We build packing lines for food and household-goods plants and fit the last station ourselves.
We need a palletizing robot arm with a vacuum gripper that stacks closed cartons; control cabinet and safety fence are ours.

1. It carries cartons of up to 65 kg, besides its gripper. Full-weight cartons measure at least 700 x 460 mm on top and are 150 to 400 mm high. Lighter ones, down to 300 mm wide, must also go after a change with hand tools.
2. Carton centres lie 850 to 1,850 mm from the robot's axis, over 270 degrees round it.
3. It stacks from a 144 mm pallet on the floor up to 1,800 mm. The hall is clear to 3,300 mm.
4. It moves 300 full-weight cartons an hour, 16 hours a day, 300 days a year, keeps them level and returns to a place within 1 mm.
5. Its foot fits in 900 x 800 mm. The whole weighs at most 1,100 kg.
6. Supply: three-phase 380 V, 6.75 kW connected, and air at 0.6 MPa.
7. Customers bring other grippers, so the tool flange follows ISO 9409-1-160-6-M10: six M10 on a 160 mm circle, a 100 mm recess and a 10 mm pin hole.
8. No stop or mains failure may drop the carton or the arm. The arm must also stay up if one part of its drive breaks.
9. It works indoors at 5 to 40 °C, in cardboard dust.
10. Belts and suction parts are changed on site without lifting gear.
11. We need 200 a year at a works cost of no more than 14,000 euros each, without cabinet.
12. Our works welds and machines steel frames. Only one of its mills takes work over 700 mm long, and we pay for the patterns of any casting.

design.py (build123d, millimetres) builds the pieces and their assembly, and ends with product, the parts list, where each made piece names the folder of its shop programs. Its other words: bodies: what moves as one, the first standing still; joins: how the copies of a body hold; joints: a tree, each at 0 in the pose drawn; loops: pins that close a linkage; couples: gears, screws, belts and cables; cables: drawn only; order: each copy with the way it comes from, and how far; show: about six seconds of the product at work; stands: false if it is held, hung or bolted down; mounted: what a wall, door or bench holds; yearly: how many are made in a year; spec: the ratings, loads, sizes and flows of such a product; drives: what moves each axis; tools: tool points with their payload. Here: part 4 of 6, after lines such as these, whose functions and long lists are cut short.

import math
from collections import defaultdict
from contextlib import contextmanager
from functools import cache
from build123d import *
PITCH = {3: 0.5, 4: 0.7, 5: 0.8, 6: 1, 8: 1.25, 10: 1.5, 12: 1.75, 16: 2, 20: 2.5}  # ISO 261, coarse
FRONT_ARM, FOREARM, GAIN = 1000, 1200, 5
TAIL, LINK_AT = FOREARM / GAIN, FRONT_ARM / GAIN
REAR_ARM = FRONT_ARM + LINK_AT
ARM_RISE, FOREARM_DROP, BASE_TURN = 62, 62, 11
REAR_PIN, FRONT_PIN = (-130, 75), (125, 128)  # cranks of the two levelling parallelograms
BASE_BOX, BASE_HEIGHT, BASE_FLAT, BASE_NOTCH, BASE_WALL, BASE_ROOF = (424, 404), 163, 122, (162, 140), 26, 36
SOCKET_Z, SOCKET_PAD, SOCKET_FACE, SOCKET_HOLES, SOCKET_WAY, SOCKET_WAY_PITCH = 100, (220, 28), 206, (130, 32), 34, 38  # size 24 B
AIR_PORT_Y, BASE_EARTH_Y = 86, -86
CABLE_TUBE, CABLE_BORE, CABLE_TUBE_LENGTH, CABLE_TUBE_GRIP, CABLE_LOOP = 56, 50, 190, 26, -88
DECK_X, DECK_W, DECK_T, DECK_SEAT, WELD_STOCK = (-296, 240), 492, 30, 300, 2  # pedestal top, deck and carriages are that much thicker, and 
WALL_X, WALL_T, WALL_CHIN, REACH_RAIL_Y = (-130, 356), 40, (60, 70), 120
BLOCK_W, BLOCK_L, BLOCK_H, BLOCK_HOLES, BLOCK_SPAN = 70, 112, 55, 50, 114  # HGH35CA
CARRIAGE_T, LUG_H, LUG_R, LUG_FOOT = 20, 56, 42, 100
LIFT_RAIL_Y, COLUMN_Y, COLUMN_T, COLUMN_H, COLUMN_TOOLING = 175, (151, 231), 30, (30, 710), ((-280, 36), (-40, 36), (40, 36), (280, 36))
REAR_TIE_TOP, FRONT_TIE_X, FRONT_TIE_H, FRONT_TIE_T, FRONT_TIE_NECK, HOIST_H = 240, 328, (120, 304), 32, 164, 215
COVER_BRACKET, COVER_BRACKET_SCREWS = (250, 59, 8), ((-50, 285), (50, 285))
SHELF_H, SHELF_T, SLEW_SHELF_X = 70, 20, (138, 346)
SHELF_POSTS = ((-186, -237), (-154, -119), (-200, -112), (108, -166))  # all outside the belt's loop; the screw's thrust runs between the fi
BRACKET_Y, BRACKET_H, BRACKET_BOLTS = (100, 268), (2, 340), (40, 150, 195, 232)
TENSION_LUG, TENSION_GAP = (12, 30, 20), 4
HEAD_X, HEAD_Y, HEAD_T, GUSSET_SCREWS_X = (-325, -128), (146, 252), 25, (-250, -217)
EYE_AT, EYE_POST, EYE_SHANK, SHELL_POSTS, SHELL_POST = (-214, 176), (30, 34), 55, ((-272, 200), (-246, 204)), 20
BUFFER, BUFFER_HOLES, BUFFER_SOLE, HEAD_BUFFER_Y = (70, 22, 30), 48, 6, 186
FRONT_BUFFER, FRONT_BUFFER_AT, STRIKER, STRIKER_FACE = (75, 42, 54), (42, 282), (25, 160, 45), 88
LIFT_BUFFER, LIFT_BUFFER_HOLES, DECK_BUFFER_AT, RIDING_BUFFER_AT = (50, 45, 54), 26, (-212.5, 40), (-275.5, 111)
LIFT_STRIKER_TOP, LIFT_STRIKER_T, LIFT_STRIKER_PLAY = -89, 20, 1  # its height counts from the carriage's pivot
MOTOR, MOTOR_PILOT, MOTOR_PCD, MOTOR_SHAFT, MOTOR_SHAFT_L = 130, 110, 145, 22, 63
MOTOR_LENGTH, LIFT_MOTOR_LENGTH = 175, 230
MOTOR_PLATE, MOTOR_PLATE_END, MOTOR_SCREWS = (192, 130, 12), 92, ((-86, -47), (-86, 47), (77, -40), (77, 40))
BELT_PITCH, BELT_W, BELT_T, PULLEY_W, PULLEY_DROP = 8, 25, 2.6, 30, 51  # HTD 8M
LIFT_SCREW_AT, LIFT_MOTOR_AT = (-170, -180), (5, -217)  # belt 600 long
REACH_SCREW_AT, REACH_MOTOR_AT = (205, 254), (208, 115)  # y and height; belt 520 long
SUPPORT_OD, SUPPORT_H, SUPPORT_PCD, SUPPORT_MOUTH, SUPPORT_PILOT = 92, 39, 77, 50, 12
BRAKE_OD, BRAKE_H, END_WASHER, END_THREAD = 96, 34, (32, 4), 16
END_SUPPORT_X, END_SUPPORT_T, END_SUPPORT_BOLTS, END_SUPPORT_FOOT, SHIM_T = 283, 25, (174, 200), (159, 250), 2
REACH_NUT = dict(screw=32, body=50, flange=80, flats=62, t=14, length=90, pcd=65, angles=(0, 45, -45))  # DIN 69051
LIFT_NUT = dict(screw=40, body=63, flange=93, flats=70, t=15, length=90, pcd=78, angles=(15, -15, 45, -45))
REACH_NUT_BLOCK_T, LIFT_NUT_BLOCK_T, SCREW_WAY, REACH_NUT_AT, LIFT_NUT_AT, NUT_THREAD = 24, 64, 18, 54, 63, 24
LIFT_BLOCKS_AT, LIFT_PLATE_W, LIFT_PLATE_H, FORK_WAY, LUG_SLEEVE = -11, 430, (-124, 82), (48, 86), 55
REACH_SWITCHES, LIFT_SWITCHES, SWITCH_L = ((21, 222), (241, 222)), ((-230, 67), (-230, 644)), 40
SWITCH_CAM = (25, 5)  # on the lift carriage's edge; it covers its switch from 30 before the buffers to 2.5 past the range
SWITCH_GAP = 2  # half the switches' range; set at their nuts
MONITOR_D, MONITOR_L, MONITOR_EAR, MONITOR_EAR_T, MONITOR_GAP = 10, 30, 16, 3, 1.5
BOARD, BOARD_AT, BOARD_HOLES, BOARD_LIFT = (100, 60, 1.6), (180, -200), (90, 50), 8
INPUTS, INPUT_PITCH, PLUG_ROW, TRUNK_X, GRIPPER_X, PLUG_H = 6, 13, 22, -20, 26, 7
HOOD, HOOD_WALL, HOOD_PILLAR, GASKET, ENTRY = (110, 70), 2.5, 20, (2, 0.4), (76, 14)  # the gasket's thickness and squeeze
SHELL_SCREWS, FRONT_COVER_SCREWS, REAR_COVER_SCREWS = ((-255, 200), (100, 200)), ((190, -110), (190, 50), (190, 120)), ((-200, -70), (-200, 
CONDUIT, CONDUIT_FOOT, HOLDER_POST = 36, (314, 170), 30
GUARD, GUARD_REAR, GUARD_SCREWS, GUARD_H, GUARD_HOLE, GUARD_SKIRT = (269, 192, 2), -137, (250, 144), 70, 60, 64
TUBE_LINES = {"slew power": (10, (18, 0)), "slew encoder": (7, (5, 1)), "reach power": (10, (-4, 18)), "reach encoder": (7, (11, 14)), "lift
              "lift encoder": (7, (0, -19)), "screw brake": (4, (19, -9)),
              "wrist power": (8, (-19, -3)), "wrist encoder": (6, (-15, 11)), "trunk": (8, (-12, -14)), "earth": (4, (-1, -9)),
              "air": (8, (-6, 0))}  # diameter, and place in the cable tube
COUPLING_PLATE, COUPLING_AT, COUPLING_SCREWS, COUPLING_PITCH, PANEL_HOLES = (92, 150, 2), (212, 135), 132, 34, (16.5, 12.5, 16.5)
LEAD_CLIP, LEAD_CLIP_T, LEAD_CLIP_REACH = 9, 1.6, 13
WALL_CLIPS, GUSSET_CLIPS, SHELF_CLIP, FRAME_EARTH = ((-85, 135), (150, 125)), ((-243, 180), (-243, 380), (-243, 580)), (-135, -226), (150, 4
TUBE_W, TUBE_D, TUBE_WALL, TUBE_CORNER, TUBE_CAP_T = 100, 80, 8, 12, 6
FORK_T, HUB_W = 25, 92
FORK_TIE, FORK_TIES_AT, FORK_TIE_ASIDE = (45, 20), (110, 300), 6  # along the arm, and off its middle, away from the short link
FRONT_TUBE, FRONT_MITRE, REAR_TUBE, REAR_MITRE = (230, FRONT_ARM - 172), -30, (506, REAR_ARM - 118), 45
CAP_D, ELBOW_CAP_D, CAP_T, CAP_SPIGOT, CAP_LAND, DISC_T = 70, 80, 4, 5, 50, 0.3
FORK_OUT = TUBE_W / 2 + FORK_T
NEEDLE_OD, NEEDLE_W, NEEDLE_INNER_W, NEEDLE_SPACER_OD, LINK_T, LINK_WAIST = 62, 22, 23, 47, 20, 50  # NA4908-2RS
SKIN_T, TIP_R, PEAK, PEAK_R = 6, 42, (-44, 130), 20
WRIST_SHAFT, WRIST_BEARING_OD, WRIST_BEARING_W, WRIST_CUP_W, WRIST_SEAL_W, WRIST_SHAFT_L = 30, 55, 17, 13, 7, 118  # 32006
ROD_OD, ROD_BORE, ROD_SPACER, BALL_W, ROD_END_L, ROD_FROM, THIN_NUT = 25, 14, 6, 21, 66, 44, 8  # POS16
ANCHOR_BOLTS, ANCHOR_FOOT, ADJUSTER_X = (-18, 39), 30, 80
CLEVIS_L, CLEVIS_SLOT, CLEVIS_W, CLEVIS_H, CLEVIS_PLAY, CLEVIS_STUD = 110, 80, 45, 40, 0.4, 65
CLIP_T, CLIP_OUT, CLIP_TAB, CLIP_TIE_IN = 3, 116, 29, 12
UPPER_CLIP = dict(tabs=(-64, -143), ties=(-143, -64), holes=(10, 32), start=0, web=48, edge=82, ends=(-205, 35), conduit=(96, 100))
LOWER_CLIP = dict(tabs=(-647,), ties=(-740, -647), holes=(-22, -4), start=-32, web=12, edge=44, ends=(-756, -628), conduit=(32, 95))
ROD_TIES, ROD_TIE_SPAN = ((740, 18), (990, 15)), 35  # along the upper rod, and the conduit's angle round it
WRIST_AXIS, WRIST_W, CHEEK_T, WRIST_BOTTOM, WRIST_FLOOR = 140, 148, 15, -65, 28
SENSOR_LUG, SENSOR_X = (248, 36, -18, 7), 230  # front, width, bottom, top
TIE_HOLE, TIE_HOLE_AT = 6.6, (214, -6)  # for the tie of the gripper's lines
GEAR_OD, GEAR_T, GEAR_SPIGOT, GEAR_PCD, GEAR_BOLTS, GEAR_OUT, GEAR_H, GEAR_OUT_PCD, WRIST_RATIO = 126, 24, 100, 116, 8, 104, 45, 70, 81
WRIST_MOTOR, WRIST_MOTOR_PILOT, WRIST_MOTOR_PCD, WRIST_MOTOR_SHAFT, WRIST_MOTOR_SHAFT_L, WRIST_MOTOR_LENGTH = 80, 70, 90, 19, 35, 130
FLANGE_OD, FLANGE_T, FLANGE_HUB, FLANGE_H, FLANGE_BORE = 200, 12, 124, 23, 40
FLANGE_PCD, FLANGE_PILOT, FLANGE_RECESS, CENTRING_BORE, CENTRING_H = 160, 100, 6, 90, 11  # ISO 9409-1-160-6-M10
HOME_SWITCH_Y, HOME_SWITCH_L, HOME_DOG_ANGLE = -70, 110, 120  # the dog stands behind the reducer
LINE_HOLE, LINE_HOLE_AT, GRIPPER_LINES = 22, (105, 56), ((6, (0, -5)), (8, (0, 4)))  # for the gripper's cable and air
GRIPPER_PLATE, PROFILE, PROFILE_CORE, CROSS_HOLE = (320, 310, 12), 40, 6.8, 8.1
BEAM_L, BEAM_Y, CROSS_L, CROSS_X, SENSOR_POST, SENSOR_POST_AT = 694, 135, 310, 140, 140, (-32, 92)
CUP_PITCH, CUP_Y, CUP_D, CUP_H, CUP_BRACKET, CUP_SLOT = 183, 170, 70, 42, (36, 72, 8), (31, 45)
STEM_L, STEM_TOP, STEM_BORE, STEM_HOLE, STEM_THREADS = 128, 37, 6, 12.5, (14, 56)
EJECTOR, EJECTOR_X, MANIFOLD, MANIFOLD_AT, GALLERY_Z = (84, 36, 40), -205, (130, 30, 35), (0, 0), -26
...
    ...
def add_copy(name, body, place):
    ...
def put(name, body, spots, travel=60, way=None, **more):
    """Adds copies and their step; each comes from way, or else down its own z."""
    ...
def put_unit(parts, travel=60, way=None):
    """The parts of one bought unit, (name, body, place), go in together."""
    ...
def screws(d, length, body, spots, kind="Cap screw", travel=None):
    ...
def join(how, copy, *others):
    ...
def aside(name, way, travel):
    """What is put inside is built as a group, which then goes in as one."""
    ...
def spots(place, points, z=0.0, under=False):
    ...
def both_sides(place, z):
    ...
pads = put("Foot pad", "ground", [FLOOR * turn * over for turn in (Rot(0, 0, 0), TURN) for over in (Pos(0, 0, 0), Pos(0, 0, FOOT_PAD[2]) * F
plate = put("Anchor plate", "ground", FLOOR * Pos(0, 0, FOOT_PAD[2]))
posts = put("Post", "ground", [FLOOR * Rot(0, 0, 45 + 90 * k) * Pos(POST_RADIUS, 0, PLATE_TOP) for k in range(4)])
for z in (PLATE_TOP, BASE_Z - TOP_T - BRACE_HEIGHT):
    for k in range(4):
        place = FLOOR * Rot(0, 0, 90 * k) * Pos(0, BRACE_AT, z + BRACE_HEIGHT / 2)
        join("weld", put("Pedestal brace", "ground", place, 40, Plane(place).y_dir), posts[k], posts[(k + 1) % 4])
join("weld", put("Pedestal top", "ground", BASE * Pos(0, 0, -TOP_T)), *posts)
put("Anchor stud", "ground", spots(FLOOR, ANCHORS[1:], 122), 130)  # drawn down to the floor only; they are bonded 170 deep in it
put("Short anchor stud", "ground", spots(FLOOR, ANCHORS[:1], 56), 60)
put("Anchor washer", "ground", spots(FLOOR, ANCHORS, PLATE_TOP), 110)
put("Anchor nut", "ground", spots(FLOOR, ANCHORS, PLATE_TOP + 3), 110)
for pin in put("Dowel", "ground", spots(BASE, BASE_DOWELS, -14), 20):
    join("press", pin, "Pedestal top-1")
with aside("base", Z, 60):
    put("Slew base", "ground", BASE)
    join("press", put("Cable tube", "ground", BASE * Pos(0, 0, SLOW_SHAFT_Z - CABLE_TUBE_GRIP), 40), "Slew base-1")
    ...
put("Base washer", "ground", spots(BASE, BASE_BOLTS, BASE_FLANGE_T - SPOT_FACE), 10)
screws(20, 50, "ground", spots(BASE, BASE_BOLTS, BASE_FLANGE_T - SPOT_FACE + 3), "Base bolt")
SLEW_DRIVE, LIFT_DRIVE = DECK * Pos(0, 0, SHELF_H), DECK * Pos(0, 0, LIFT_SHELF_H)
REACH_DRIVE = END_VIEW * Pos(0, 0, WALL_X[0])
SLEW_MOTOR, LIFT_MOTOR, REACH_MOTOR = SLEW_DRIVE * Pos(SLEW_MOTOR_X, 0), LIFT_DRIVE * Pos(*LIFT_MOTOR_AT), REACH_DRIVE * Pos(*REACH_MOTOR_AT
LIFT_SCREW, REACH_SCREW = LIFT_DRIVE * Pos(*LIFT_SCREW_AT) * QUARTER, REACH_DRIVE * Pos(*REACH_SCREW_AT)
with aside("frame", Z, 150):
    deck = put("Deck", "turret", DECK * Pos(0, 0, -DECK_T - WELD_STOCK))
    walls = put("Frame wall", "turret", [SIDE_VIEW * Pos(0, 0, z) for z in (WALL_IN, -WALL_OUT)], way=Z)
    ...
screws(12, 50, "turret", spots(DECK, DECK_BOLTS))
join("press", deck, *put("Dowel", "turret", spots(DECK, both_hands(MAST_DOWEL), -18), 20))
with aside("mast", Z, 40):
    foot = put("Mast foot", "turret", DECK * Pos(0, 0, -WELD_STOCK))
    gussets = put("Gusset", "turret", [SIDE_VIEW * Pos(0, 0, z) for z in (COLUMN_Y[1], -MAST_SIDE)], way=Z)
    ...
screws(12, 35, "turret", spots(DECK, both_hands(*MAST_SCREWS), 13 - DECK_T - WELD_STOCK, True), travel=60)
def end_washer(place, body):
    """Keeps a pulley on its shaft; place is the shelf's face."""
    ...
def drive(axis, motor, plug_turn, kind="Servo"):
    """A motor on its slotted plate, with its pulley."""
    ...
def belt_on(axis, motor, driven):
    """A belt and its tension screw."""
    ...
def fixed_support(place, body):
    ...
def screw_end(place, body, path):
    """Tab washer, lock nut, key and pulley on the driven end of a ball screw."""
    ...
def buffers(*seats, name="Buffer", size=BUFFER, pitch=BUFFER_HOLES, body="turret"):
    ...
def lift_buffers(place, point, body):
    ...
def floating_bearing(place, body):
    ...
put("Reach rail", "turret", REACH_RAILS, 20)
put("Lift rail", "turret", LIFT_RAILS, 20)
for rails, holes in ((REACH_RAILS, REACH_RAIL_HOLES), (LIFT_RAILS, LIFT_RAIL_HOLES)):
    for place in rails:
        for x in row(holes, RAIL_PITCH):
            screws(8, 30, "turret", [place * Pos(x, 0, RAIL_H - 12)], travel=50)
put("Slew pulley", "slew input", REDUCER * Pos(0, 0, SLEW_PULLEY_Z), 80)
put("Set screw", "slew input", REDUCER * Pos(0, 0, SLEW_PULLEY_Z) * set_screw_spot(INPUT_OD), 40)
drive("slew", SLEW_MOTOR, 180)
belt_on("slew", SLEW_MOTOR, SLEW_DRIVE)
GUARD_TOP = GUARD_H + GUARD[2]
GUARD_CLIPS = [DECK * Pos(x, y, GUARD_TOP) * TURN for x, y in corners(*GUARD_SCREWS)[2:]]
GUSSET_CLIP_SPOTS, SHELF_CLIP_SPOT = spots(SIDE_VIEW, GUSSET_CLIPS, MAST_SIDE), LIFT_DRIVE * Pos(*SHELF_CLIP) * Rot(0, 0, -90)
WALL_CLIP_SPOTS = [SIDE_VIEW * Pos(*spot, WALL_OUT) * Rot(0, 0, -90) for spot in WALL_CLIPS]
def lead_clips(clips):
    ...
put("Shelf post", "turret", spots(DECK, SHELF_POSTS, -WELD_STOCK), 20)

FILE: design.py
with aside("lift shelf", Z, COLUMN_H[1]):
    join("weld", put("Lift shelf", "turret", LIFT_DRIVE * Pos(0, 0, -SHELF_T)), put("Tension lug", "turret", LIFT_MOTOR * Pos(TENSION_AT, 0, 0), 30))
    MONITOR = LIFT_DRIVE * Pos(*BELT_MONITOR)  # counts the steel teeth of the screw's pulley, between the belt's two spans
    put("Belt monitor", "turret", MONITOR, MONITOR_L + 2)
    screws(6, 12, "turret", spots(LIFT_DRIVE, [MONITOR_SCREW], MONITOR_EAR_T), "Thread-locked screw")
    fixed_support(LIFT_SCREW, "lift screw")
    put_unit([("Screw brake", "turret", LIFT_SCREW), ("Screw brake hub", "lift screw", LIFT_SCREW)], 20)  # on the screw's side of the belt, so that the arm stays up without it
    screws(8, 80, "turret", spots(LIFT_SCREW, SUPPORT_BOLTS, BRAKE_TOP - 9))
    lead_clips([SHELF_CLIP_SPOT])
screws(10, 80, "turret", spots(LIFT_DRIVE, SHELF_POSTS))
drive("lift", LIFT_MOTOR, 0, "Lift")
put("Guard pillar", "turret", spots(DECK, corners(*GUARD_SCREWS)), 15)
steps[-1].append({"put": [add_copy("Slew guard", "turret", DECK * Pos(0, 0, GUARD_H))], "path": [[0, 0, 40], [-15, 0, 0], [0, 0, 180]]})
join("snap", put("Bundle grommet", "turret", DECK * Pos(0, 0, GUARD_TOP), 200), "Slew guard-1")
screws(6, 12, "turret", spots(DECK, corners(*GUARD_SCREWS)[:2], GUARD_TOP), "Thread-locked screw")
lead_clips(GUARD_CLIPS + GUSSET_CLIP_SPOTS + WALL_CLIP_SPOTS)
lift_buffers(DECK, DECK_BUFFER_AT, "turret")
buffers(*[END_VIEW * Pos(j * FRONT_BUFFER_AT[0], FRONT_BUFFER_AT[1], FRONT_TIE_X) * FLIP for j in (-1, 1)], name="Front buffer", size=FRONT_BUFFER)
REACH_SWITCH_SPOTS = spots(SIDE_VIEW, REACH_SWITCHES, REACH_NUT["flange"] / 2 + SWITCH_GAP - REACH_SCREW_AT[0])  # they see the nut's block and its cam
LIFT_SWITCH_SPOTS = spots(SIDE_VIEW, LIFT_SWITCHES, LIFT_PLATE_W / 2 + SWITCH_CAM[1] + SWITCH_GAP)  # they see the carriage's cams
put("Limit switch", "turret", REACH_SWITCH_SPOTS, 16, Y)
put("Switch nut", "turret", spots(SIDE_VIEW, REACH_SWITCHES, -WALL_OUT, True), 24)
put("Limit switch", "turret", LIFT_SWITCH_SPOTS, 30)
put("Switch nut", "turret", spots(SIDE_VIEW, LIFT_SWITCHES, MAST_SIDE), 10)
EARTH = SIDE_VIEW * Pos(*FRAME_EARTH, WALL_OUT)  # on a spot scraped bare
put("Earth terminal", "turret", EARTH, 10)
put("Earth washer", "turret", EARTH * Pos(0, 0, 1), 10)
screws(6, 12, "turret", [EARTH * Pos(0, 0, 2.6)], "Earth screw")
COUPLING = SIDE_VIEW * Pos(*COUPLING_AT, WALL_OUT)
COUPLINGS = spots(COUPLING, [(0, h) for h in row(3, COUPLING_PITCH)], COUPLING_PLATE[2])
with aside("couplings", -Y, 40):
    put("Coupling plate", "turret", COUPLING)
    for name, panel_nut, spot in zip(("Panel socket", "Encoder socket", "Air union"), ("Panel nut", "Encoder socket nut", "Panel nut"), COUPLINGS):
        put(name, "turret", spot, 35)
        put(panel_nut, "turret", spot * Pos(0, 0, -COUPLING_PLATE[2]) * FLIP, 35)
screws(6, 12, "turret", spots(SIDE_VIEW, COUPLING_BOLTS, WALL_OUT + COUPLING_PLATE[2]), "Thread-locked screw")
CONDUIT_HOLDER = SIDE_VIEW * Pos(*CONDUIT_FOOT, WALL_OUT + HOLDER_POST)
put("Holder pillar", "turret", CONDUIT_HOLDER * Pos(0, 0, -HOLDER_POST), 15)
put("Conduit holder", "turret", CONDUIT_HOLDER, 20)
screws(6, 16, "turret", [CONDUIT_HOLDER * Pos(0, 0, 3)])

# ---------------------------------------------------------------- carriages
for pair in (REACH_BLOCKS[2:], REACH_BLOCKS[:2]):
    put("Reach block", "reach carriage", spots(REACH_CARRIAGE, pair, -BLOCK_H), 330 if pair[0][0] > 0 else 215, -X)
TIE_FRONT = END_VIEW * Pos(0, 0, FRONT_TIE_X + FRONT_TIE_T)
put("Cover bracket", "turret", TIE_FRONT, 20)
screws(6, 16, "turret", spots(TIE_FRONT, COVER_BRACKET_SCREWS, COVER_BRACKET[2]), "Sunk screw")

for h in row(2, BLOCK_SPAN):
    put("Lift block", "lift carriage", [LIFT_CARRIAGE * Pos(y, LIFT_BLOCKS_AT + h, -BLOCK_H) * QUARTER for y in (-LIFT_RAIL_Y, LIFT_RAIL_Y)], 400, Z)
REACH_NUT_PLACE = facing((FRONT_FOOT_AT.X + REACH_NUT_AT, *at(REACH_SCREW, 0, 0, 0)[1:]), (1, 0, 0))
LIFT_NUT_PLACE = Pos(*LIFT_SCREW_AT, REAR_FOOT_AT.Z + LIFT_NUT_AT) * Rot(0, 0, -90)
with aside("lift carriage", X, 60):
    carriage = put("Lift carriage", "lift carriage", LIFT_CARRIAGE)
    lugs = put("Pivot lug", "lift carriage", [upright(REAR_FOOT_AT, -90) * Pos(0, 0, z) for z in (LUG_Y, -HUB_W / 2)], way=X)
    join("weld", carriage, *lugs)
    join("weld", put("Lug sleeve", "lift carriage", upright(REAR_FOOT_AT) * Pos(0, 0, -LUG_Y), 80, X), *lugs)
    join("weld", carriage, put("Lift nut block", "lift carriage", LIFT_NUT_PLACE * Pos(0, 0, -LIFT_NUT_BLOCK_T), way=X))
    LIFT_STRIKER = Pos(0, 0, REAR_FOOT_AT.Z + LIFT_STRIKER_TOP)
    join("weld", carriage, put("Lift striker", "lift carriage", LIFT_STRIKER * Pos(0, 0, -LIFT_STRIKER_T), way=-Z))
    lift_buffers(LIFT_STRIKER, RIDING_BUFFER_AT, "lift carriage")
for spot in spots(LIFT_CARRIAGE, block_screws(LIFT_BLOCKS), CARRIAGE_T - 9):
    screws(8, 20, "lift carriage", [spot], travel=120)
with aside("reach carriage", Z, 120):
    carriage = put("Reach carriage", "reach carriage", REACH_CARRIAGE)
    join("weld", carriage, *put("Pivot lug", "reach carriage", [upright(FRONT_FOOT_AT) * Pos(0, 0, z) for z in (LUG_Y, -HUB_W / 2)], way=Z))
    join("weld", carriage, put("Reach nut block", "reach carriage", REACH_NUT_PLACE * TURN * Pos(0, 0, -REACH_NUT_BLOCK_T), way=-Z))
    CAM_ROOT = Pos(REACH_NUT_PLACE.position.X - REACH_NUT_BLOCK_T, *at(REACH_SWITCH_SPOTS[0], 0, 0, -SWITCH_GAP)[1:])
    join("weld", "Reach nut block-1", put("Reach cam", "reach carriage", CAM_ROOT, way=-Z))
    join("weld", carriage, put("Striker", "reach carriage", REACH_CARRIAGE * Pos(STRIKER_FACE - STRIKER[0] / 2, 0, -WELD_STOCK), way=-Z))
    ADJUSTER = REACH_CARRIAGE * Pos(ADJUSTER_X + TENSION_GAP, ANCHOR_Y, CARRIAGE_T)
    join("weld", carriage, put("Tension lug", "reach carriage", ADJUSTER, 30))
screws(8, 20, "reach carriage", spots(REACH_CARRIAGE, block_screws(REACH_BLOCKS), CARRIAGE_T - 9))
with aside("reach bracket", Y, 200):
    join("weld", put("Reach bracket", "turret", REACH_DRIVE * Pos(0, 0, -SHELF_T)), put("Tension lug", "turret", REACH_MOTOR * Pos(TENSION_AT, 0, 0), 30))
    fixed_support(REACH_SCREW, "reach screw")
    screws(8, 55, "turret", spots(REACH_SCREW, SUPPORT_BOLTS, SUPPORT_H))
    buffers(REACH_DRIVE * Pos(REACH_SCREW_AT[0], REACH_BUFFER_H))
screws(12, 45, "turret", spots(REACH_DRIVE, [(REACH_RAIL_Y, h) for h in BRACKET_BOLTS], -SHELF_T, True))
drive("reach", REACH_MOTOR, -90)
put_unit([("Reach screw", "reach screw", REACH_SCREW), ("Reach nut", "reach carriage", REACH_NUT_PLACE * QUARTER)], 300)
screws(8, 30, "reach carriage", spots(REACH_NUT_PLACE * QUARTER, nut_screws(REACH_NUT), REACH_NUT["t"]))
screw_end(REACH_SCREW, "reach screw", [[-PULLEY_W - 2, 0, 0], [0, 120, 0]])
belt_on("reach", REACH_MOTOR, REACH_SCREW)
put("End support", "turret", END_VIEW * Pos(0, 0, END_SUPPORT_X), 40)
SHIM = SIDE_VIEW * Pos(END_SUPPORT_X + END_SUPPORT_T / 2, 0, -WALL_OUT - SHIM_T)
put("Support shim", "turret", SHIM, 30, X)
END_SUPPORT_SPOTS = spots(SHIM, [(0, h) for h in END_SUPPORT_BOLTS], SHIM_T - END_SUPPORT_T, True)
put("Washer M10", "turret", END_SUPPORT_SPOTS, 10)
screws(10, 50, "turret", [spot * Pos(0, 0, 2) for spot in END_SUPPORT_SPOTS])
floating_bearing(REACH_SCREW * Pos(0, 0, REACH_FLOAT_Z), "reach screw")


# ---------------------------------------------------------------- arms, MIG welded and then bored
def pivot(point, fork, hub, spacer="Pivot spacer", caps=("Pivot cap", "Pivot cap"), shaft="Pivot shaft", way=-Y):
    """The caps clamp inner rings, spacers and hub on the shaft; the outer rings seat back to back in the fork. One spacer is faced to suit, for a light preload."""
    place = upright(point)
    put(shaft, hub, place, 190 if shaft == "Elbow shaft" else 150, way)
    put(spacer, hub, both_sides(place, LINK_T / 2 if spacer == "Link spacer" else HUB_W / 2), 70)
    for side, cheek in zip(both_sides(place, BEARING_AT), fork[1]):
        join("press", put("Pivot seal", fork[0], side * Pos(0, 0, SEAL_AT - BEARING_AT), 70), cheek)
        put_unit([("Pivot bearing cup", fork[0], side), ("Pivot bearing cone", hub, side)], 52)
    put("Sealing disc", hub, both_sides(place, CONE_OUT), 45)
    for side, name in zip(both_sides(place, CONE_OUT + DISC_T), caps):
        if name:
            put(name, hub, side, 10)
            screws(12, 30, hub, [side * Pos(0, 0, CAP_T)], "Pivot screw")


def fork(name, body, place, tube, far=None):
    cheeks = [put(cheek, body, side, 20) for cheek, side in zip((name, far or name), both_sides(place, TUBE_W / 2))]
    join("weld", tube, *cheeks)
    return body, cheeks


def fork_tie(fork, place):
    join("weld", put("Fork tie", fork[0], place, 70, Plane(place).y_dir), *fork[1])


def tube_end(name, body, place, tube):
    join("weld", tube, put(name, body, place, 20))


with aside("short link", Z, 120):  # a short mandrel keeps inner ring and spacers in line, until the shaft pushes it out
    LINK = upright(FRONT_FOOT_AT, 180 - FOREARM_DROP)
    put("Short link", "short link", LINK * Pos(0, 0, -LINK_T / 2))
    needle = put_unit([("Needle bearing outer ring", "short link", LINK * Pos(0, 0, -NEEDLE_W / 2)),
            ("Needle bearing inner ring", "reach carriage", LINK * Pos(0, 0, -NEEDLE_INNER_W / 2))], 30)
    join("press", needle[0], "Short link-1")
    put("Needle spacer", "reach carriage", both_sides(LINK, NEEDLE_INNER_W / 2), 10)
with aside("front arm", ALONG_ARM, 150):
    tube = put("Front arm tube", "front arm", FRONT)
    tube_end("Tube cap", "front arm", FRONT * facing((FRONT_TUBE[0], 0, 0), (-1, 0, 0), (0, 0, 1)), tube)
    tube_end("Front mitre cap", "front arm", FRONT * mitre(FRONT_TUBE[1], FRONT_MITRE), tube)
    front_foot = fork("Front foot plate", "front arm", FRONT, tube, "Far foot plate")
    fork_tie(front_foot, FRONT * Pos(FORK_TIES_AT[0], -FORK_TIE_ASIDE))
    front_head = fork("Front head plate", "front arm", FRONT * Pos(FRONT_ARM, 0, 0) * TURN, tube)
pivot(FRONT_FOOT_AT, front_foot, "reach carriage")
with aside("rear arm", (ALONG_ARM + Plane(REAR).y_dir).normalized(), 200):  # from above and behind, so that the link's end passes between the ties
    tube = put("Rear arm tube", "rear arm", REAR)
    tube_end("Tube cap", "rear arm", REAR * facing((REAR_TUBE[0], 0, 0), (-1, 0, 0), (0, 0, 1)), tube)
    tube_end("Mitre cap", "rear arm", REAR * mitre(REAR_TUBE[1], REAR_MITRE), tube)
    rear_foot = fork("Rear foot plate", "rear arm", REAR, tube)
    for s in FORK_TIES_AT:
        fork_tie(rear_foot, REAR * Pos(s, FORK_TIE_ASIDE))
    rear_head = fork("Rear head plate", "rear arm", REAR * Pos(REAR_ARM, 0, 0) * TURN, tube)
pivot(REAR_FOOT_AT, rear_foot, "lift carriage", way=Y)  # the shaft comes from the side away from the nut's block
pivot(LINK_END_AT, rear_foot, "short link", "Link spacer")

put_unit([("Lift screw", "lift screw", LIFT_SCREW), ("Lift nut", "lift carriage", LIFT_NUT_PLACE)], 520)
screws(8, 35, "lift carriage", spots(LIFT_NUT_PLACE, nut_screws(LIFT_NUT), LIFT_NUT["t"]))
screw_end(LIFT_SCREW, "lift screw", [[0, 0, -90]])
end_washer(LIFT_SCREW, "lift screw")
belt_on("lift", LIFT_MOTOR, LIFT_SCREW)
BOARD_SCREWS = corners(*BOARD_HOLES, BOARD_AT)
put("Board pillar", "turret", spots(DECK, BOARD_SCREWS), 10)
put("Junction board", "turret", DECK * Pos(*BOARD_AT, BOARD_LIFT), 20)
put("Hood pillar", "turret", spots(DECK, BOARD_SCREWS, BOARD_LIFT + BOARD[2]), 10)
with aside("hood", Z, 32):
    join("glue", put("Board hood", "turret", DECK * Pos(*BOARD_AT)), put("Hood gasket", "turret", DECK * Pos(*BOARD_AT), 10, -Z))
screws(3, 8, "turret", spots(DECK, BOARD_SCREWS, HOOD_ROOF + HOOD_WALL))
for name, side in (("Switch entry strip", 1), ("Trunk entry strip", -1)):
    join("snap", put(name, "turret", DECK * Pos(*BOARD_AT, HOOD_ROOF + HOOD_WALL) * Pos(0, side * PLUG_ROW), 10), "Board hood-1")
HEADS = [DECK * Pos(0, 0, COLUMN_H[1] + HEAD_T) * FLIP, DECK * Pos(0, 0, COLUMN_H[1])]
HEAD_TOP = COLUMN_H[1] + HEAD_T
for j, head in zip((-1, 1), HEADS):
    with aside(f"head {j + 2}", Z, 80):
        put("Head plate", "turret", head)
        buffers(DECK * Pos(HEAD_BUFFER_X, j * HEAD_BUFFER_Y, COLUMN_H[1]) * FLIP * QUARTER)
screws(10, 45, "turret", spots(DECK, both_hands(*HEAD_BOLTS), HEAD_TOP))
floating_bearing(LIFT_SCREW * Pos(0, 0, LIFT_FLOAT_Z), "lift screw")

with aside("forearm", Plane(FORE).y_dir, 200):
    far = put("Forearm side", "forearm", FORE * Pos(0, 0, -HUB_W / 2))
    hubs = [put(name, "forearm", FORE * Pos(x, 0, 0), 20) for name, x in (("Tail hub", -TAIL), ("Elbow hub", 0), ("Tip hub", FOREARM))]
    strips = [put("Forearm belly", "forearm", FORE * facing(((FOREARM - TAIL) / 2, -TIP_R, 0), (0, 1, 0)), 20, -Y), put("Forearm back", "forearm", FORE * Rot(-90, 0, 0), 20, -Y)]
    join("weld", far, *hubs, *strips)
    join("weld", put("Forearm side", "forearm", FORE * Pos(0, 0, BOX_IN / 2), 20), *hubs, *strips)
pivot(TAIL_AT, rear_head, "forearm")
pivot(ELBOW_AT, front_head, "forearm", caps=("Elbow cap", None), shaft="Elbow shaft")

# ---------------------------------------------------------------- wrist
put("Wrist spacer", "wrist", WRIST, 70)
for side in both_sides(WRIST, WRIST_BEARING_AT):
    put_unit([("Wrist bearing cup", "forearm", side), ("Wrist bearing cone", "wrist", side)], 30)
    join("press", put("Wrist seal", "forearm", side * Pos(0, 0, WRIST_BEARING_W + WRIST_SEAL_W) * FLIP, 10, z_of(side)), "Tip hub-1")
EAR = WRIST * Pos(*FRONT_PIN, -EAR_Y)
WRIST_MOTOR_PLACE = GEAR * Pos(0, 0, GEAR_TOP)
HOME_SWITCH = WRIST * facing((SENSOR_X, HOME_SWITCH_Y, 0), (0, 1, 0))
with aside("wrist", X, 200):
    put("Wrist housing", "wrist", WRIST)
    join("press", put_unit([("Ear bearing ring", "wrist", EAR), ("Ear bearing ball", "upper rod", EAR)], 30, Y)[0], "Wrist housing-1")
    put_unit([("Wrist reducer case", "wrist", GEAR), ("Wrist reducer output", "gripper", GEAR), ("Wrist reducer input", "wrist rotor", GEAR)], 50, -Z)
    screws(6, 25, "wrist", spots(GEAR, bolt_circle(GEAR_PCD, GEAR_BOLTS, 22.5), 12 - GEAR_T, True))
    put_unit([("Wrist motor", "wrist", WRIST_MOTOR_PLACE), ("Wrist motor rotor", "wrist rotor", WRIST_MOTOR_PLACE)], 230)
    screws(6, 20, "wrist", spots(WRIST_MOTOR_PLACE, bolt_circle(WRIST_MOTOR_PCD, 4, 45), 7))
    put("Cable bracket", "wrist", WRIST * NOSE_PLACE * QUARTER, 60)
    screws(5, 12, "wrist", spots(WRIST * NOSE_PLACE, CABLE_BRACKET_HOLES, CLIP_T), "Thread-locked screw")
    put("Home switch", "wrist", HOME_SWITCH, 120, -Z)
    put("Switch nut", "wrist", WRIST * facing((SENSOR_X, SENSOR_LUG[2], 0), (0, -1, 0)), 60)
put("Wrist shaft", "wrist", WRIST, 150)
put("Wrist cap", "wrist", both_sides(WRIST, WRIST_W / 2), 45)  # they clamp cones and spacer solid; one's nose is faced to suit, so that both flanges seat
screws(10, 35, "wrist", both_sides(WRIST, WRIST_W / 2), "Pivot screw")

# ---------------------------------------------------------------- levelling links
CRANK = upright(ELBOW_AT) * Pos(0, 0, -CRANK_OUT)
put("Crank spacer", "forearm", upright(ELBOW_AT) * FLIP * Pos(0, 0, CONE_OUT + DISC_T), 40)
with aside("triangle", Y, 40):  # the outer ring goes in with retaining compound, so that the plate cannot creep along it
    put("Triangle plate", "triangle", CRANK)
    join("press", put_unit([("Triangle bearing outer ring", "triangle", CRANK), ("Triangle bearing inner ring", "forearm", CRANK)], 30, Y)[0], "Triangle plate-1")
put("Elbow cap", "forearm", CRANK * FLIP, 10)
screws(12, 30, "forearm", [CRANK * FLIP * Pos(0, 0, CAP_T)], "Pivot screw")
put("Levelling anchor", "reach carriage", upright(FRONT_FOOT_AT) * Pos(0, 0, -CRANK_OUT), 40, Z)
put("Washer M10", "reach carriage", spots(REACH_CARRIAGE, [(x, ANCHOR_Y) for x in ANCHOR_BOLTS], CARRIAGE_T + ANCHOR_FOOT), 10)
screws(10, 50, "reach carriage", spots(REACH_CARRIAGE, [(x, ANCHOR_Y) for x in ANCHOR_BOLTS], CARRIAGE_T + ANCHOR_FOOT + 2))
screws(6, 30, "reach carriage", [ADJUSTER * facing((TENSION_LUG[0], 0, MOTOR_PLATE[2] / 2), (1, 0, 0))])


def rod_end(place, body, pin_body):
    """Screwed into the rod, which lies along x, and locked; place is the ball's centre."""
    way = -Plane(place).x_dir
    with aside(f"rod end {len(places['Rod end']) + 1}", way, 30):
        put_unit([("Rod end", body, place), ("Rod end ball", pin_body, place)])
        put("Rod nut", body, place * facing((ROD_FROM - THIN_NUT, 0, 0), (1, 0, 0)), 40)


def rod_pin(place, body):
    """The bolt comes down the z of place, through ball and spacer."""
    screws(16, 50, body, [place * Pos(0, 0, BALL_W / 2)], "Rod bolt")


LOWER_PINS = [(LOWER_ROD * FLIP, "reach carriage"), (LOWER_ROD * Pos(FRONT_ARM, 0, 0) * TURN * FLIP, "triangle")]
for place, body in LOWER_PINS:
    put("Rod spacer", body, place * Pos(0, 0, -BALL_W / 2 - ROD_SPACER), 10)
with aside("lower rod", Y, 10):
    put("Lower rod", "lower rod", LOWER_ROD)
    for place, body in LOWER_PINS:
        rod_end(place, "lower rod", body)
for place, body in LOWER_PINS:
    rod_pin(place, body)
CLEVIS = UPPER_ROD * Pos(FOREARM, 0, 0) * TURN * FLIP
with aside("upper rod", -ALONG_FOREARM, 80):
    put("Upper rod", "upper rod", UPPER_ROD)
    rod_end(UPPER_ROD, "upper rod", "triangle")
    put("Clevis stud", "upper rod", CLEVIS * facing((CLEVIS_SLOT + 5, 0, 0), (-1, 0, 0)), 40)
    for k in (1, 0):
        put("Rod nut", "upper rod", CLEVIS * facing((CLEVIS_L + k * THIN_NUT, 0, 0), (1, 0, 0)), 50, ALONG_FOREARM)
    put("Clevis", "upper rod", CLEVIS, 40, ALONG_FOREARM)
put("Rod spacer", "triangle", UPPER_ROD * Pos(0, 0, -BALL_W / 2 - ROD_SPACER), 50, -ALONG_FOREARM)
rod_pin(UPPER_ROD, "triangle")
put("Clevis pin", "upper rod", CLEVIS * Pos(0, 0, -CLEVIS_W / 2), 50)
put("Set screw", "upper rod", CLEVIS * CLEVIS_SET_SCREW, 15)
for name, clip, z in (("Upper conduit bracket", UPPER_CLIP, FORK_OUT), ("Lower conduit bracket", LOWER_CLIP, TUBE_W / 2)):
    place = FRONT * Pos(FRONT_ARM, 0, z) * QUARTER
    put(name, "front arm", place, 20)
    screws(6, 12, "front arm", spots(place, [(n, -s) for s in clip["tabs"] for n in clip["holes"]], CLIP_T), "Thread-locked screw")


def tie(name, body, place, holder):
    steps[-1].append({"put": [copy := add_copy(name, body, place)], "in_place": "tied"})
    join("tie", copy, holder)


for name, clip in (("Lower", LOWER_CLIP), ("Upper", UPPER_CLIP)):
    for s in clip["ties"]:
        tie(name + " bracket tie", "front arm", FRONT * facing((FRONT_ARM + s, 0, 0), (1, 0, 0)), name + " conduit bracket-1")
for s, angle in ROD_TIES:
    tie("Rod tie", "upper rod", UPPER_ROD * facing((s, 0, 0), (1, 0, 0)) * Rot(0, 0, angle), "Upper rod-1")
tie("Nose tie", "wrist", WRIST * facing((0, TIE_HOLE_AT[1], 0), (0, -1, 0)), "Wrist housing-1")
tie("Ear tie", "wrist", WRIST * facing((FRONT_PIN[0], 0, 0), (1, 0, 0)), "Wrist housing-1")

# ---------------------------------------------------------------- gripper
PLATE_UNDER = -GRIPPER_PLATE[2]
CROSS_Z, BEAM_Z = PLATE_UNDER - PROFILE / 2, PLATE_UNDER - 1.5 * PROFILE
BEAM_TOP, BRACKET_Z = BEAM_Z + PROFILE / 2, BEAM_Z - PROFILE / 2 - CUP_BRACKET[2]
STEM_END = BRACKET_Z + CUP_BRACKET[2] + STEM_TOP
CUPS = [FLANGE * Pos(x, j * CUP_Y, 0) * Rot(0, 0, 90 + 90 * j) for j in (-1, 1) for x in row(4, CUP_PITCH)]
ELBOWS = [FLANGE * Pos(x, j * CUP_Y, STEM_END) * Rot(0, 0, 90 if x > 0 else -90) for j in (-1, 1) for x in row(4, CUP_PITCH)]
MANIFOLD_PLACE, EJECTOR_PLACE = FLANGE * Pos(*MANIFOLD_AT, PLATE_UNDER), FLANGE * Pos(EJECTOR_X, -BEAM_Y, BEAM_TOP)
MANIFOLD_OUTLETS = [MANIFOLD_PLACE * port for port in MANIFOLD_SIDES]
MANIFOLD_INLET = MANIFOLD_PLACE * MANIFOLD_END
PHOTOCELL = FLANGE * Pos(*SENSOR_POST_AT, PLATE_UNDER - SENSOR_POST)
EJECTOR_BOLTS = [(EJECTOR_X + x, -BEAM_Y) for x in row(2, EJECTOR[0] - 18)]
CUP_BOLTS = [(x, j * BEAM_Y) for j in (-1, 1) for x in row(4, CUP_PITCH)]

def capped_profile(name, place, length, nuts):
    """Slot nuts slide in from the end, the farthest first; then the caps go on."""
    beam, along = put(name, "gripper", place, 40), Plane(place).x_dir
    for nut_place in sorted(nuts, key=lambda p: p.position.dot(along)):
        put("Slot nut", "gripper", nut_place, length, along)
    join("press", beam, *put("End cap", "gripper", [place * facing((i * length / 2, 0, 0), (i, 0, 0)) for i in (-1, 1)], 12))


with aside("flange", -Z, 20):
    put("Tool flange", "gripper", FLANGE)
    with aside("home dog", Z, 15):  # set to the switch's gap, and locked
        screws(8, 55, "gripper", [Pos(*at(FLANGE, *HOME_DOG, 0)[:2], HOME_SWITCH.position.Z - SWITCH_GAP - 5.3)], "Home dog")
        put("Dog nut", "gripper", FLANGE * Pos(*HOME_DOG, FLANGE_T), 20, -Z)
screws(8, 25, "gripper", spots(FLANGE, bolt_circle(GEAR_OUT_PCD, 6), FLANGE_RECESS + 9, True))
with aside("gripper", -Z, 40):
    put("Gripper plate", "gripper", FLANGE * Pos(0, 0, PLATE_UNDER))
    join("press", put("Centring ring", "gripper", FLANGE * Pos(0, 0, -FLANGE_RECESS), 15), "Gripper plate-1")
    join("snap", put("Line grommet", "gripper", FLANGE * Pos(*LINE_HOLE_AT), 20), "Gripper plate-1")
    with aside("manifold", -Z, 20):
        put("Manifold", "gripper", MANIFOLD_PLACE)
        put("Tube fitting", "gripper", [*MANIFOLD_OUTLETS, MANIFOLD_INLET], 10)
    screws(6, 16, "gripper", spots(FLANGE, MANIFOLD_BOLTS, -7))
    put("Sensor post", "gripper", FLANGE * facing((*SENSOR_POST_AT, PLATE_UNDER - SENSOR_POST / 2), (1, 0, 0), (0, 0, 1)), 20, -Z)
    screws(8, 20, "gripper", spots(FLANGE, [SENSOR_POST_AT], -8.5))
    put("Photocell", "gripper", PHOTOCELL, 10, -Z)
    screws(8, 16, "gripper", [PHOTOCELL * Pos(0, 0, -4) * FLIP])
    for i in (-1, 1):
        with aside(f"cross beam {i + 2}", -Z, 20):
            capped_profile("Cross beam", FLANGE * Pos(i * CROSS_X, 0, CROSS_Z) * QUARTER, CROSS_L, [FLANGE * Pos(x, y, PLATE_UNDER) * QUARTER for x, y in CROSS_BOLTS if x * i > 0])
    screws(8, 20, "gripper", spots(FLANGE, CROSS_BOLTS))
    for j in (-1, 1):
        with aside(f"beam {j + 2}", -Z, 20):
            capped_profile("Gripper beam", FLANGE * Pos(0, j * BEAM_Y, BEAM_Z), BEAM_L,
                           spots(FLANGE, [p for p in FRAME_BOLTS + EJECTOR_BOLTS if p[1] * j > 0], BEAM_TOP) + spots(FLANGE, [p for p in CUP_BOLTS if p[1] * j > 0],
                                   BEAM_TOP - PROFILE, True))
    screws(8, 60, "gripper", spots(FLANGE, FRAME_BOLTS))
    put("Ejector", "gripper", EJECTOR_PLACE, 30, -X)
    screws(8, 20, "gripper", spots(FLANGE, EJECTOR_BOLTS, BEAM_TOP + 12))
    put("Cup bracket", "gripper", [cup * Pos(0, 0, BRACKET_Z) for cup in CUPS], 20, -Z)
    screws(8, 16, "gripper", spots(FLANGE, CUP_BOLTS, BRACKET_Z, True))
    put("Cup stem", "gripper", [cup * Pos(0, 0, STEM_END - STEM_L) for cup in CUPS], 50, -Z)
    put("Stem nut", "gripper", [cup * Pos(0, 0, BRACKET_Z + CUP_BRACKET[2]) for cup in CUPS], 40)
    put("Stem nut", "gripper", [cup * Pos(0, 0, BRACKET_Z) * FLIP for cup in CUPS], 100)
    for elbow in ELBOWS:
        put("Elbow fitting", "gripper", elbow, 12)
    holders = put("Cup holder", "gripper", [cup * Pos(0, 0, STEM_END - STEM_L) for cup in CUPS], 20, -Z)
    for holder, cup in zip(holders, put("Suction cup", "gripper", [cup * Pos(0, 0, STEM_END - STEM_L) for cup in CUPS], 20, -Z)):
        join("snap", cup, holder)
    for k, insert in enumerate(put("Cup insert", "gripper", [cup * Pos(0, 0, STEM_END - STEM_L) for cup in CUPS], 20, -Z)):
        join("snap", insert, f"Suction cup-{k + 1}")
    join("press", put("Flange dowel", "gripper", FLANGE * Pos(*FLANGE_DOWEL, -10), 15), "Gripper plate-1")
put("Washer M10", "gripper", spots(FLANGE, FLANGE_BOLTS, PLATE_UNDER, True), 10)
screws(10, 35, "gripper", spots(FLANGE, FLANGE_BOLTS, PLATE_UNDER - 2, True))

# ---------------------------------------------------------------- covers
for name, way, screw_spots in (("Front cover", X, FRONT_COVER_SPOTS), ("Rear cover", -X, REAR_COVER_SPOTS)):
    put("Cover spacer", "turret", [DECK * spot * Pos(0, 0, -COVER_T - COVER_SPACER) for spot in screw_spots if z_of(spot).Z < -0.5], 15)
    put(name, "turret", DECK, 120, way)
    if name == "Front cover":
        put("Front strip", "turret", DECK, 120, way)
    put("Cover washer", "turret", [DECK * spot for spot in screw_spots], 10)
    screws(6, 10, "turret", [DECK * spot * Pos(0, 0, 1.6) for spot in screw_spots], "Cover screw")
SHELL_TOPS = [(x, j * y) for x, y in SHELL_POSTS for j in (-1, 1)]
put("Shell pillar", "turret", spots(DECK, SHELL_TOPS, HEAD_TOP), 15)
SHELL_FEET = spots(DECK, [(x, j * y) for x, y in SHELL_SCREWS for j in (-1, 1)], -DECK_T - WELD_STOCK, True)
SHELL_CUSHION = 5
SHELL_SKINS = [DECK * Pos(x, y, SHELL_TOP - (abs(y) - SLOT_Y) * LEAN) for x, y in SHELL_TOPS] + [DECK * Pos(x, j * y, SHELL_BOTTOM + (y - SLOT_Y) * LEAN) * FLIP for x,
        y in SHELL_SCREWS for j in (-1, 1)]
put("Shell cushion", "turret", spots(DECK, SHELL_TOPS, HEAD_TOP + SHELL_POST), 10)
join("glue", "Deck-1", *put("Shell cushion", "turret", SHELL_FEET, 10))
put("Near shell", "turret", SIDE_VIEW * Pos(0, 0, SLOT_Y), 200)
put("Far shell", "turret", SIDE_VIEW * Pos(0, 0, -SLOT_Y), 200, Y)
put("Shell washer", "turret", SHELL_SKINS, 10)
screws(6, 20, "turret", [spot * Pos(0, 0, 2) for spot in SHELL_SKINS], "Cover screw")
EYES = [(EYE_AT[0], j * EYE_AT[1]) for j in (-1, 1)]
put("Eye post", "turret", spots(DECK, EYES, HEAD_TOP), 70)
put("Lifting eye", "turret", spots(DECK, EYES, HEAD_TOP + EYE_POST[1]), EYE_SHANK + 2)
# The robot is craned off its pedestal with its arm folded, and level: by these two eyes and, with the front covers off, by two M16 hoist rings in the walls' ends.
# Each eye then carries about 170 kg, of the 240 that it may aslant. The eyes alone are not to carry it.


# ================================================================ cables and air
# The robot works in a fenced cell: the slot between its shells is open to the screws and belts of both slides.
# The cabinet stands apart, with the main switch and the fuses, and feeds the base socket:
#   380 V, 3 phases, 6.75 kW to four servo drives with a common DC link and braking resistor.
#   Slew and reach drives, 4 A rated, 12 A peak, and lift drive, 8 A, held to 20 A peak: a 4 x 1.5 + 2 x 0.5 mm2 cable each, with earth and 24 V 0.9 A brake, on 40 A contacts.
#   24 V 0.8 A from an off-delayed output of the safety controller to the brake on the lift screw: 2 x 0.5 mm2. All 24 V is buffered for 3 s.
#   Wrist drive, 2.2 A, 6.6 A peak: 4 x 0.75 + 2 x 0.5 mm2, with earth and 24 V 0.5 A brake.
#   5 V 0.15 A from each drive to its motor's absolute encoder: a screened cable each.
#   24 V 0.5 A and ten signals by the trunk to the junction board, which feeds four limit switches, the belt monitor and the wrist's home switch,
#   and by one more cable the ejector's two valves.
#   The socket's earth contact bonds the base; a 4 mm2 lead bonds the turning frame past the slewing ring.
#   All lines in the tube are rated for 360 degrees of twist a metre. Laid straight at the middle of the slew, they take 165 degrees on 0.48 m.
# The two-channel stop circuit makes a category 1 stop (IEC 60204-1; SS1), on a stop button, an opened gate or a failure of the mains:
#   the drives stay on and ramp down along the path, within the acceleration limits of the carton in hand, in 1.2 s at most;
#   at standstill their torque is cut and the four motor brakes close; the screw brake follows 0.5 s later. No two brakes act on the moving lift.
#   The safety controller compares the belt monitor's 36 pulses a turn with the lift motor's encoder, as two channels. Three pulses too many or too few
#   mean a broken belt or a dead sensor: the screw brake then stops the lift alone, with the motor's torque off, and the other axes ramp down.
#   While a cam covers a lift switch, it holds the lift to 240 mm/s toward that end. If the lift is faster, or the cam runs off the switch's far side,
#   it cuts the lift's torque and closes both its brakes at once.
#   From where the reach's cam meets the inner switch, it holds the inward speed under a braking ramp, from 280 mm/s to 20 mm/s at the range's end.
#   If the reach is faster, or runs off that switch's far side, or meets the outer switch, it cuts the reach's torque and closes its brake at once.
# Air at 0.6 MPa runs from the base's inlet to the ejector, vacuum from there through the manifold to the cups. The ejector's supply valve is open when dead, so no stop drops the vacuum.
cables = []


def through(body, place, *points):
    return [(body, Vector(at(place, *point)), None) for point in points]


def end(body, place, z=0.0, leaving=True):
    """A cable's end on the z axis of place."""
    return [(body, Vector(at(place, 0, 0, z)), z_of(place) if leaving else -z_of(place))]


def cable(d, finish, *runs):
    bodies_on, points, ways = zip(*[point for run in runs for point in run])
    chords = [Vector(), *[(b - a).normalized() for a, b in zip(points, points[1:])], Vector()]
    ways = [(before + after).normalized() if way is None else way for way, before, after in zip(ways, chords, chords[1:])]
    cables.append({"d": d, "finish": finish, "through": [[body, [round(v, 1) for v in point], [round(v, 3) for v in way]] for body, point, way in zip(bodies_on, points, ways)]})


SOCKET_PINS = [(way + y, 0) for way in row(3, SOCKET_WAY_PITCH) for y in row(3, 10.5)]


def from_base(line, finish, pin, *runs, start=0):
    """A line from its pin behind the socket, down in a loop through the pedestal's top, up the tube and through the grommet in the guard."""
    d, spot = TUBE_LINES[line]
    x, side, _ = at(FLOOR.inverse(), *spot, 0)
    inward, down = BASE * SOCKET_PLACE * Pos(*pin) * FLIP, (x / 2 - 76, (pin[0] + side) / 3)
    cable(d, finish, end("ground", inward, start), end("ground", inward, BASE_WALL + 10), through("ground", BASE, (down[0] - 22, (pin[0] + down[1]) / 2, SOCKET_Z - 30)),
          end("ground", BASE * Pos(*down, 0) * FLIP), end("ground", BASE * Pos(*down, CABLE_LOOP + 38) * FLIP),
          through("ground", BASE, ((down[0] + x) / 2, (down[1] + side) / 2, CABLE_LOOP)), end("ground", BASE * Pos(x, side, CABLE_LOOP + 38)),
          end("turret", DECK * Pos(*spot, GUARD_TOP + 3)), *runs)


def motor_plug(motor, turn, length, k):
    return end("turret", motor * Pos(0, 0, MOTOR_PLATE[2]) * Rot(0, 0, turn) * facing((MOTOR / 2, 0, plug_heights(length)[k]), (1, 0, 0)), PLUG_L, False)


def board_plug(x, y, leaving=False):
    """Upright through the hood's entry strip."""
    plug, strip = (end("turret", DECK * Pos(*BOARD_AT) * Pos(x, y), z, leaving) for z in (BOARD_LIFT + BOARD[2] + PLUG_H, HOOD_ROOF + HOOD_WALL + 4))
    return plug + strip if leaving else strip + plug


def on_frame(*points):
    return through("turret", DECK, *points)


def clipped(clips, k=None, way=1):
    """Through P-clips; up to three leads lie side by side, and this is lead k."""
    dx, dz = (0, 0) if k is None else polar(2.3, 90 + 120 * k)
    return [point for clip in clips for point in end("turret", clip * facing((LEAD_CLIP_REACH + dx, 0, LEAD_CLIP / 2 + LEAD_CLIP_T + dz), (0, way, 0)))]


def conduit(dx=0.0, dy=0.0):
    """From its holder on the frame, in a loop behind the near shell, up the front arm, over the elbow and down the upper rod. Between bracket and rod it is free to ride on the forearm."""
    on_arm = [end("front arm", FRONT * facing((FRONT_ARM + s, *clip["conduit"]), (1, 0, 0)))[0] for clip in (LOWER_CLIP, UPPER_CLIP) for s in clip["ties"]]
    on_rod = [end("upper rod", UPPER_ROD * facing((s, *polar(ROD_TIE_SPAN, angle)), (1, 0, 0)))[0] for s, angle in ROD_TIES]
    run = [*end("turret", CONDUIT_HOLDER * facing((0, -10, CONDUIT / 2 + 10), (0, 1, 0))), *end("turret", CONDUIT_HOLDER * facing((0, 20, CONDUIT / 2 + 10), (0, 1, 0))),
           *on_frame((268, -230, 300), (86, -288, 362), (-2, -238, 422), (0, -150, 504)),
           *on_arm[:2], *through("front arm", FRONT, (510, 24, 96), (680, 66, 96)), *on_arm[2:], *through("front arm", FRONT, (1000, 96, 98), (1060, 66, 96), (1088, -20, 86)),
           *through("forearm", UPPER_ROD, (50, -8, 112), (135, 28, 58), (240, 16, 36), (360, -13, 32), (460, -17, 32)), *through("upper rod", UPPER_ROD, (590, 5, 34)), on_rod[0],
           *through("upper rod", UPPER_ROD, (880, 29, 22)), on_rod[1], *through("upper rod", UPPER_ROD, (1070, 46, 14))]
    return [(body, point + Vector(dx, dy, 0), way) for body, point, way in run]


POWER, ENCODER, SIGNAL, AIR = "#e8731a plastic", "#2e8b3d plastic", "dark grey plastic", "#d9dad6 plastic"
cable(CONDUIT, "black plastic", conduit())
from_base("slew power", POWER, SOCKET_PINS[3], on_frame((40, 0, 160)), motor_plug(SLEW_MOTOR, 180, MOTOR_LENGTH, 0))
from_base("slew encoder", ENCODER, SOCKET_PINS[4], on_frame((28, 0, 190)), motor_plug(SLEW_MOTOR, 180, MOTOR_LENGTH, 1))
from_base("reach power", POWER, SOCKET_PINS[8], on_frame((-4, 42, 114)), motor_plug(REACH_MOTOR, -90, MOTOR_LENGTH, 0))
from_base("reach encoder", ENCODER, SOCKET_PINS[7], motor_plug(REACH_MOTOR, -90, MOTOR_LENGTH, 1))
from_base("lift power", POWER, SOCKET_PINS[1], on_frame((42, -58, 142), (94, -128, 152), (164, -164, 172), (178, -200, 214)), motor_plug(LIFT_MOTOR, 0, LIFT_MOTOR_LENGTH, 0))
from_base("lift encoder", ENCODER, SOCKET_PINS[0], on_frame((30, -68, 156), (92, -120, 172), (168, -176, 210), (178, -210, 256)), motor_plug(LIFT_MOTOR, 0, LIFT_MOTOR_LENGTH, 1))
from_base("trunk", SIGNAL, SOCKET_PINS[2], on_frame((20, -66, 128), (92, -128, 134), (146, -195, 114)), board_plug(TRUNK_X, -PLUG_ROW))
from_base("screw brake", POWER, (-SOCKET_WAY_PITCH, 10), on_frame((26, -30, 116), (4, -84, 132), (-8, -130, 134), (-34, -146, 136), (-92, -160, 126)),
          end("turret", LIFT_SCREW * facing((0, -BRAKE_OD / 2, BRAKE_TOP - 10), (0, -1, 0)), 0, False))
from_base("earth", "#b5c21e plastic", (0, 10), on_frame((30, -40, 112), (85, -95, 100), (128, -142, 96)), end("turret", EARTH * facing((0, 20, 3.2), (0, 1, 0)), 0, False))

INPUT_PLUGS = [board_plug(x, PLUG_ROW) for x in row(INPUTS, INPUT_PITCH)]
DOWN_GUSSET, OVER_SHELF, ALONG_WALL = GUSSET_CLIP_SPOTS[::-1], [SHELF_CLIP_SPOT], WALL_CLIP_SPOTS
cable(4, SIGNAL, end("turret", MONITOR, MONITOR_EAR_T), on_frame((-117, -172, 86), (-112, -154, 108)), clipped(ALONG_WALL, 0), on_frame((172, -158, 98), (156, -174, 66)), INPUT_PLUGS[0])
for k, (spot, run) in enumerate(zip(REACH_SWITCH_SPOTS, ([(24, 85, 215), (66, 86, 160), (106, 98, 100)], [(236, 82, 219), (160, 80, 170), (118, 98, 102)]))):
    cable(4, SIGNAL, end("turret", spot, SWITCH_L), on_frame(*run), clipped(GUARD_CLIPS[::-1], 1 + k),
            on_frame((116 - 4 * k, -115, 88), (132 - 4 * k, -156, 88), (156 + 10 * k, -174, 66)), INPUT_PLUGS[1 + k])
for k, (spot, run) in enumerate(zip(LIFT_SWITCH_SPOTS, (on_frame((-221, -276, 69), (-198, -268, 73), (-168, -252, 76)),
        [*on_frame((-230, -275, 626)), *clipped(DOWN_GUSSET, way=-1), *on_frame((-215, -254, 112), (-178, -248, 84))]))):
    cable(4, SIGNAL, end("turret", spot, SWITCH_L), run, clipped(OVER_SHELF, 1 + k), on_frame((-112 + 5 * k, -220, 78), (-112 + 5 * k, -170, 108)), clipped(ALONG_WALL, 1 + k),
            on_frame((180 + 6 * k, -160, 92)), INPUT_PLUGS[3 + k])

# Five lines share the conduit to the wrist: two from the board, and three from the coupling plate.
TO_CONDUIT = []
for coupling, (line, finish, pin, start, out) in zip(COUPLINGS, (("wrist power", "black plastic", SOCKET_PINS[5], 0, PLUG_L),
        ("wrist encoder", "black plastic", SOCKET_PINS[6], 0, PLUG_L),
                                                                 ("air", AIR, (AIR_PORT_Y, 0), 30, 18))):
    h = coupling.position.Z - DECK_Z
    from_base(line, finish, pin, on_frame((22, -28, max(h, 122)), (110, -70, h + 2), (182, -76, h)), end("turret", coupling, -30), start=start)
    TO_CONDUIT.append([*end("turret", coupling, out), *on_frame((228, -218, h - 8), (268, -228, h / 2 + 42), (305, -208, h / 8 + 104))])
for d, run, inside, plug, out in ((8, TO_CONDUIT[0], (-7, -7), WRIST_PLUGS[0], 0), (6, TO_CONDUIT[1], (-7, 7), WRIST_PLUGS[1], 7)):  # their loop lies against the near cheek, clear of the forearm
    z = MOTOR_LINES_Z
    cable(d, "black plastic", run, conduit(*inside), through("wrist", WRIST, (162 + out, 210, -36), (180 + out, 178 + out, 4), (162 + out, 164 + out, 42)),
          end("wrist", WRIST * facing((FRONT_PIN[0], MOTOR_LINES_Y + out, z), (-1, 0, 0))),
          through("wrist", WRIST, (78, 158 + out, z), (50 - out, 134, z), (58 - out, 106 - out, z), (90 + 3 * out, 100 - out, z - 3 - out / 2)),
          end("wrist", WRIST_MOTOR_PLACE * facing((plug, -10, WRIST_MOTOR_LENGTH + 6), (0, -1, 0)), 0, False))
cable(4, "black plastic", board_plug(row(INPUTS, INPUT_PITCH)[-1], PLUG_ROW, True), on_frame((236, -176, 66), (296, -182, 96)), conduit(0, 11),
      through("wrist", WRIST, (172, 170, -40), (208, 112, -8), (SENSOR_X, 77, 0)), end("wrist", HOME_SWITCH, HOME_SWITCH_L, False))


def wrist_loop(k):
    """From the tie on the nose, in a loop that gives the wrist its swing either way, and down through the gripper plate."""
    side = -GRIPPER_LINES[k][1][1]
    return [*through("wrist", WRIST, (174 + side, 142, -36 - side), (218 + side, 64, -31)),
            *end("wrist", WRIST * facing((NOSE_LINES[0] + side, TIE_HOLE_AT[1], NOSE_LINES[1]), (0, -1, 0))),
            *through("gripper", FLANGE, (62 + side, 78, 66), (8 + side, 140, 44 + side), (30, 200 - side, 42 + side), (92 - side, 176, 48 + side), (106 - side, 98, 46 + side)),
            *end("gripper", FLANGE * Pos(LINE_HOLE_AT[0], LINE_HOLE_AT[1] - side, 3) * FLIP),
            *end("gripper", FLANGE * Pos(LINE_HOLE_AT[0], LINE_HOLE_AT[1] - side, PLATE_UNDER - 3) * FLIP),
            *through("gripper", FLANGE, (66, 36 - 2 * side, -62), (-60, 36 - 2 * side, -66), (-160, 26 - 2 * side, -64))]


cable(6, SIGNAL, board_plug(GRIPPER_X, -PLUG_ROW, True), on_frame((230, -216, 66), (302, -200, 94)), conduit(8, 5), wrist_loop(0), through("gripper", FLANGE, (-197, -20, -35)),
      end("gripper", EJECTOR_PLACE * facing((5, EJECTOR_PORT_Y, 27), (0, 1, 0)), 0, False))
cable(8, AIR, TO_CONDUIT[2], conduit(7, -7), wrist_loop(1), through("gripper", FLANGE, (-182, -14, -42)),
        end("gripper", EJECTOR_PLACE * facing((25, EJECTOR_PORT_Y, 24), (0, 1, 0)), 0, False))
cable(4, SIGNAL, end("gripper", PHOTOCELL * facing((0, -PROFILE / 2, -13), (0, -1, 0))), through("gripper", FLANGE, (-34, 52, -146), (-50, 45, -96), (-140, 34, -78),
        (-224, -14, -52)),
      end("gripper", EJECTOR_PLACE * facing((-30, EJECTOR_PORT_Y, 24), (0, 1, 0)), 0, False))
cable(8, AIR, end("gripper", EJECTOR_PLACE * facing((-10, EJECTOR_PORT_Y, 14), (0, 1, 0))), through("gripper", FLANGE, (-206, -32, -50), (-168, -6, -59), (-122, 0, -58)),
        end("gripper", MANIFOLD_INLET, 16, False))
OUTER_RUN = [(38, 54, -39), (70, 80, -36), (86, 126, -31), (118, 166, -26), (180, 172, -26)]
CUP_RUNS = [[(-x, y, z) for x, y, z in OUTER_RUN], [(0, 108, -39), (-18, 152, -41)], [(24, 112, -39), (38, 154, -41)], OUTER_RUN[1:]]
for k, (outlet, elbow) in enumerate(zip(MANIFOLD_OUTLETS, ELBOWS)):
    j = 2 * (k // 4) - 1
    run = [(x, j * y, z) for x, y, z in CUP_RUNS[k % 4]]
    cable(8, AIR, end("gripper", outlet, 16), through("gripper", FLANGE, *run), end("gripper", elbow * facing((0, 0, 12), (0, 1, 0)), 20, False))

# ================================================================ pieces
CREAM, GREY, WHITE, BLUE, BLACK, DARK = "#ebe5d1 paint", "#dcdedb paint", "#f0f1f0 paint", "#1577c4 paint", "black paint", "blackened steel"
S235, S355, C45, ALLOY, ALUMINIUM = "mild steel S235", "structural steel S355", "steel C45", "alloy steel 42CrMo4", "aluminium 6061-T6"
pieces = {}


def thread(d, spot, length, male=False, pitch=None):
    """A thread that runs down the z of spot."""
    return {"male": male, "d": d, "pitch": pitch or PITCH[d], "from": at(spot, 0, 0, 0), "to": at(spot, 0, 0, -length)}
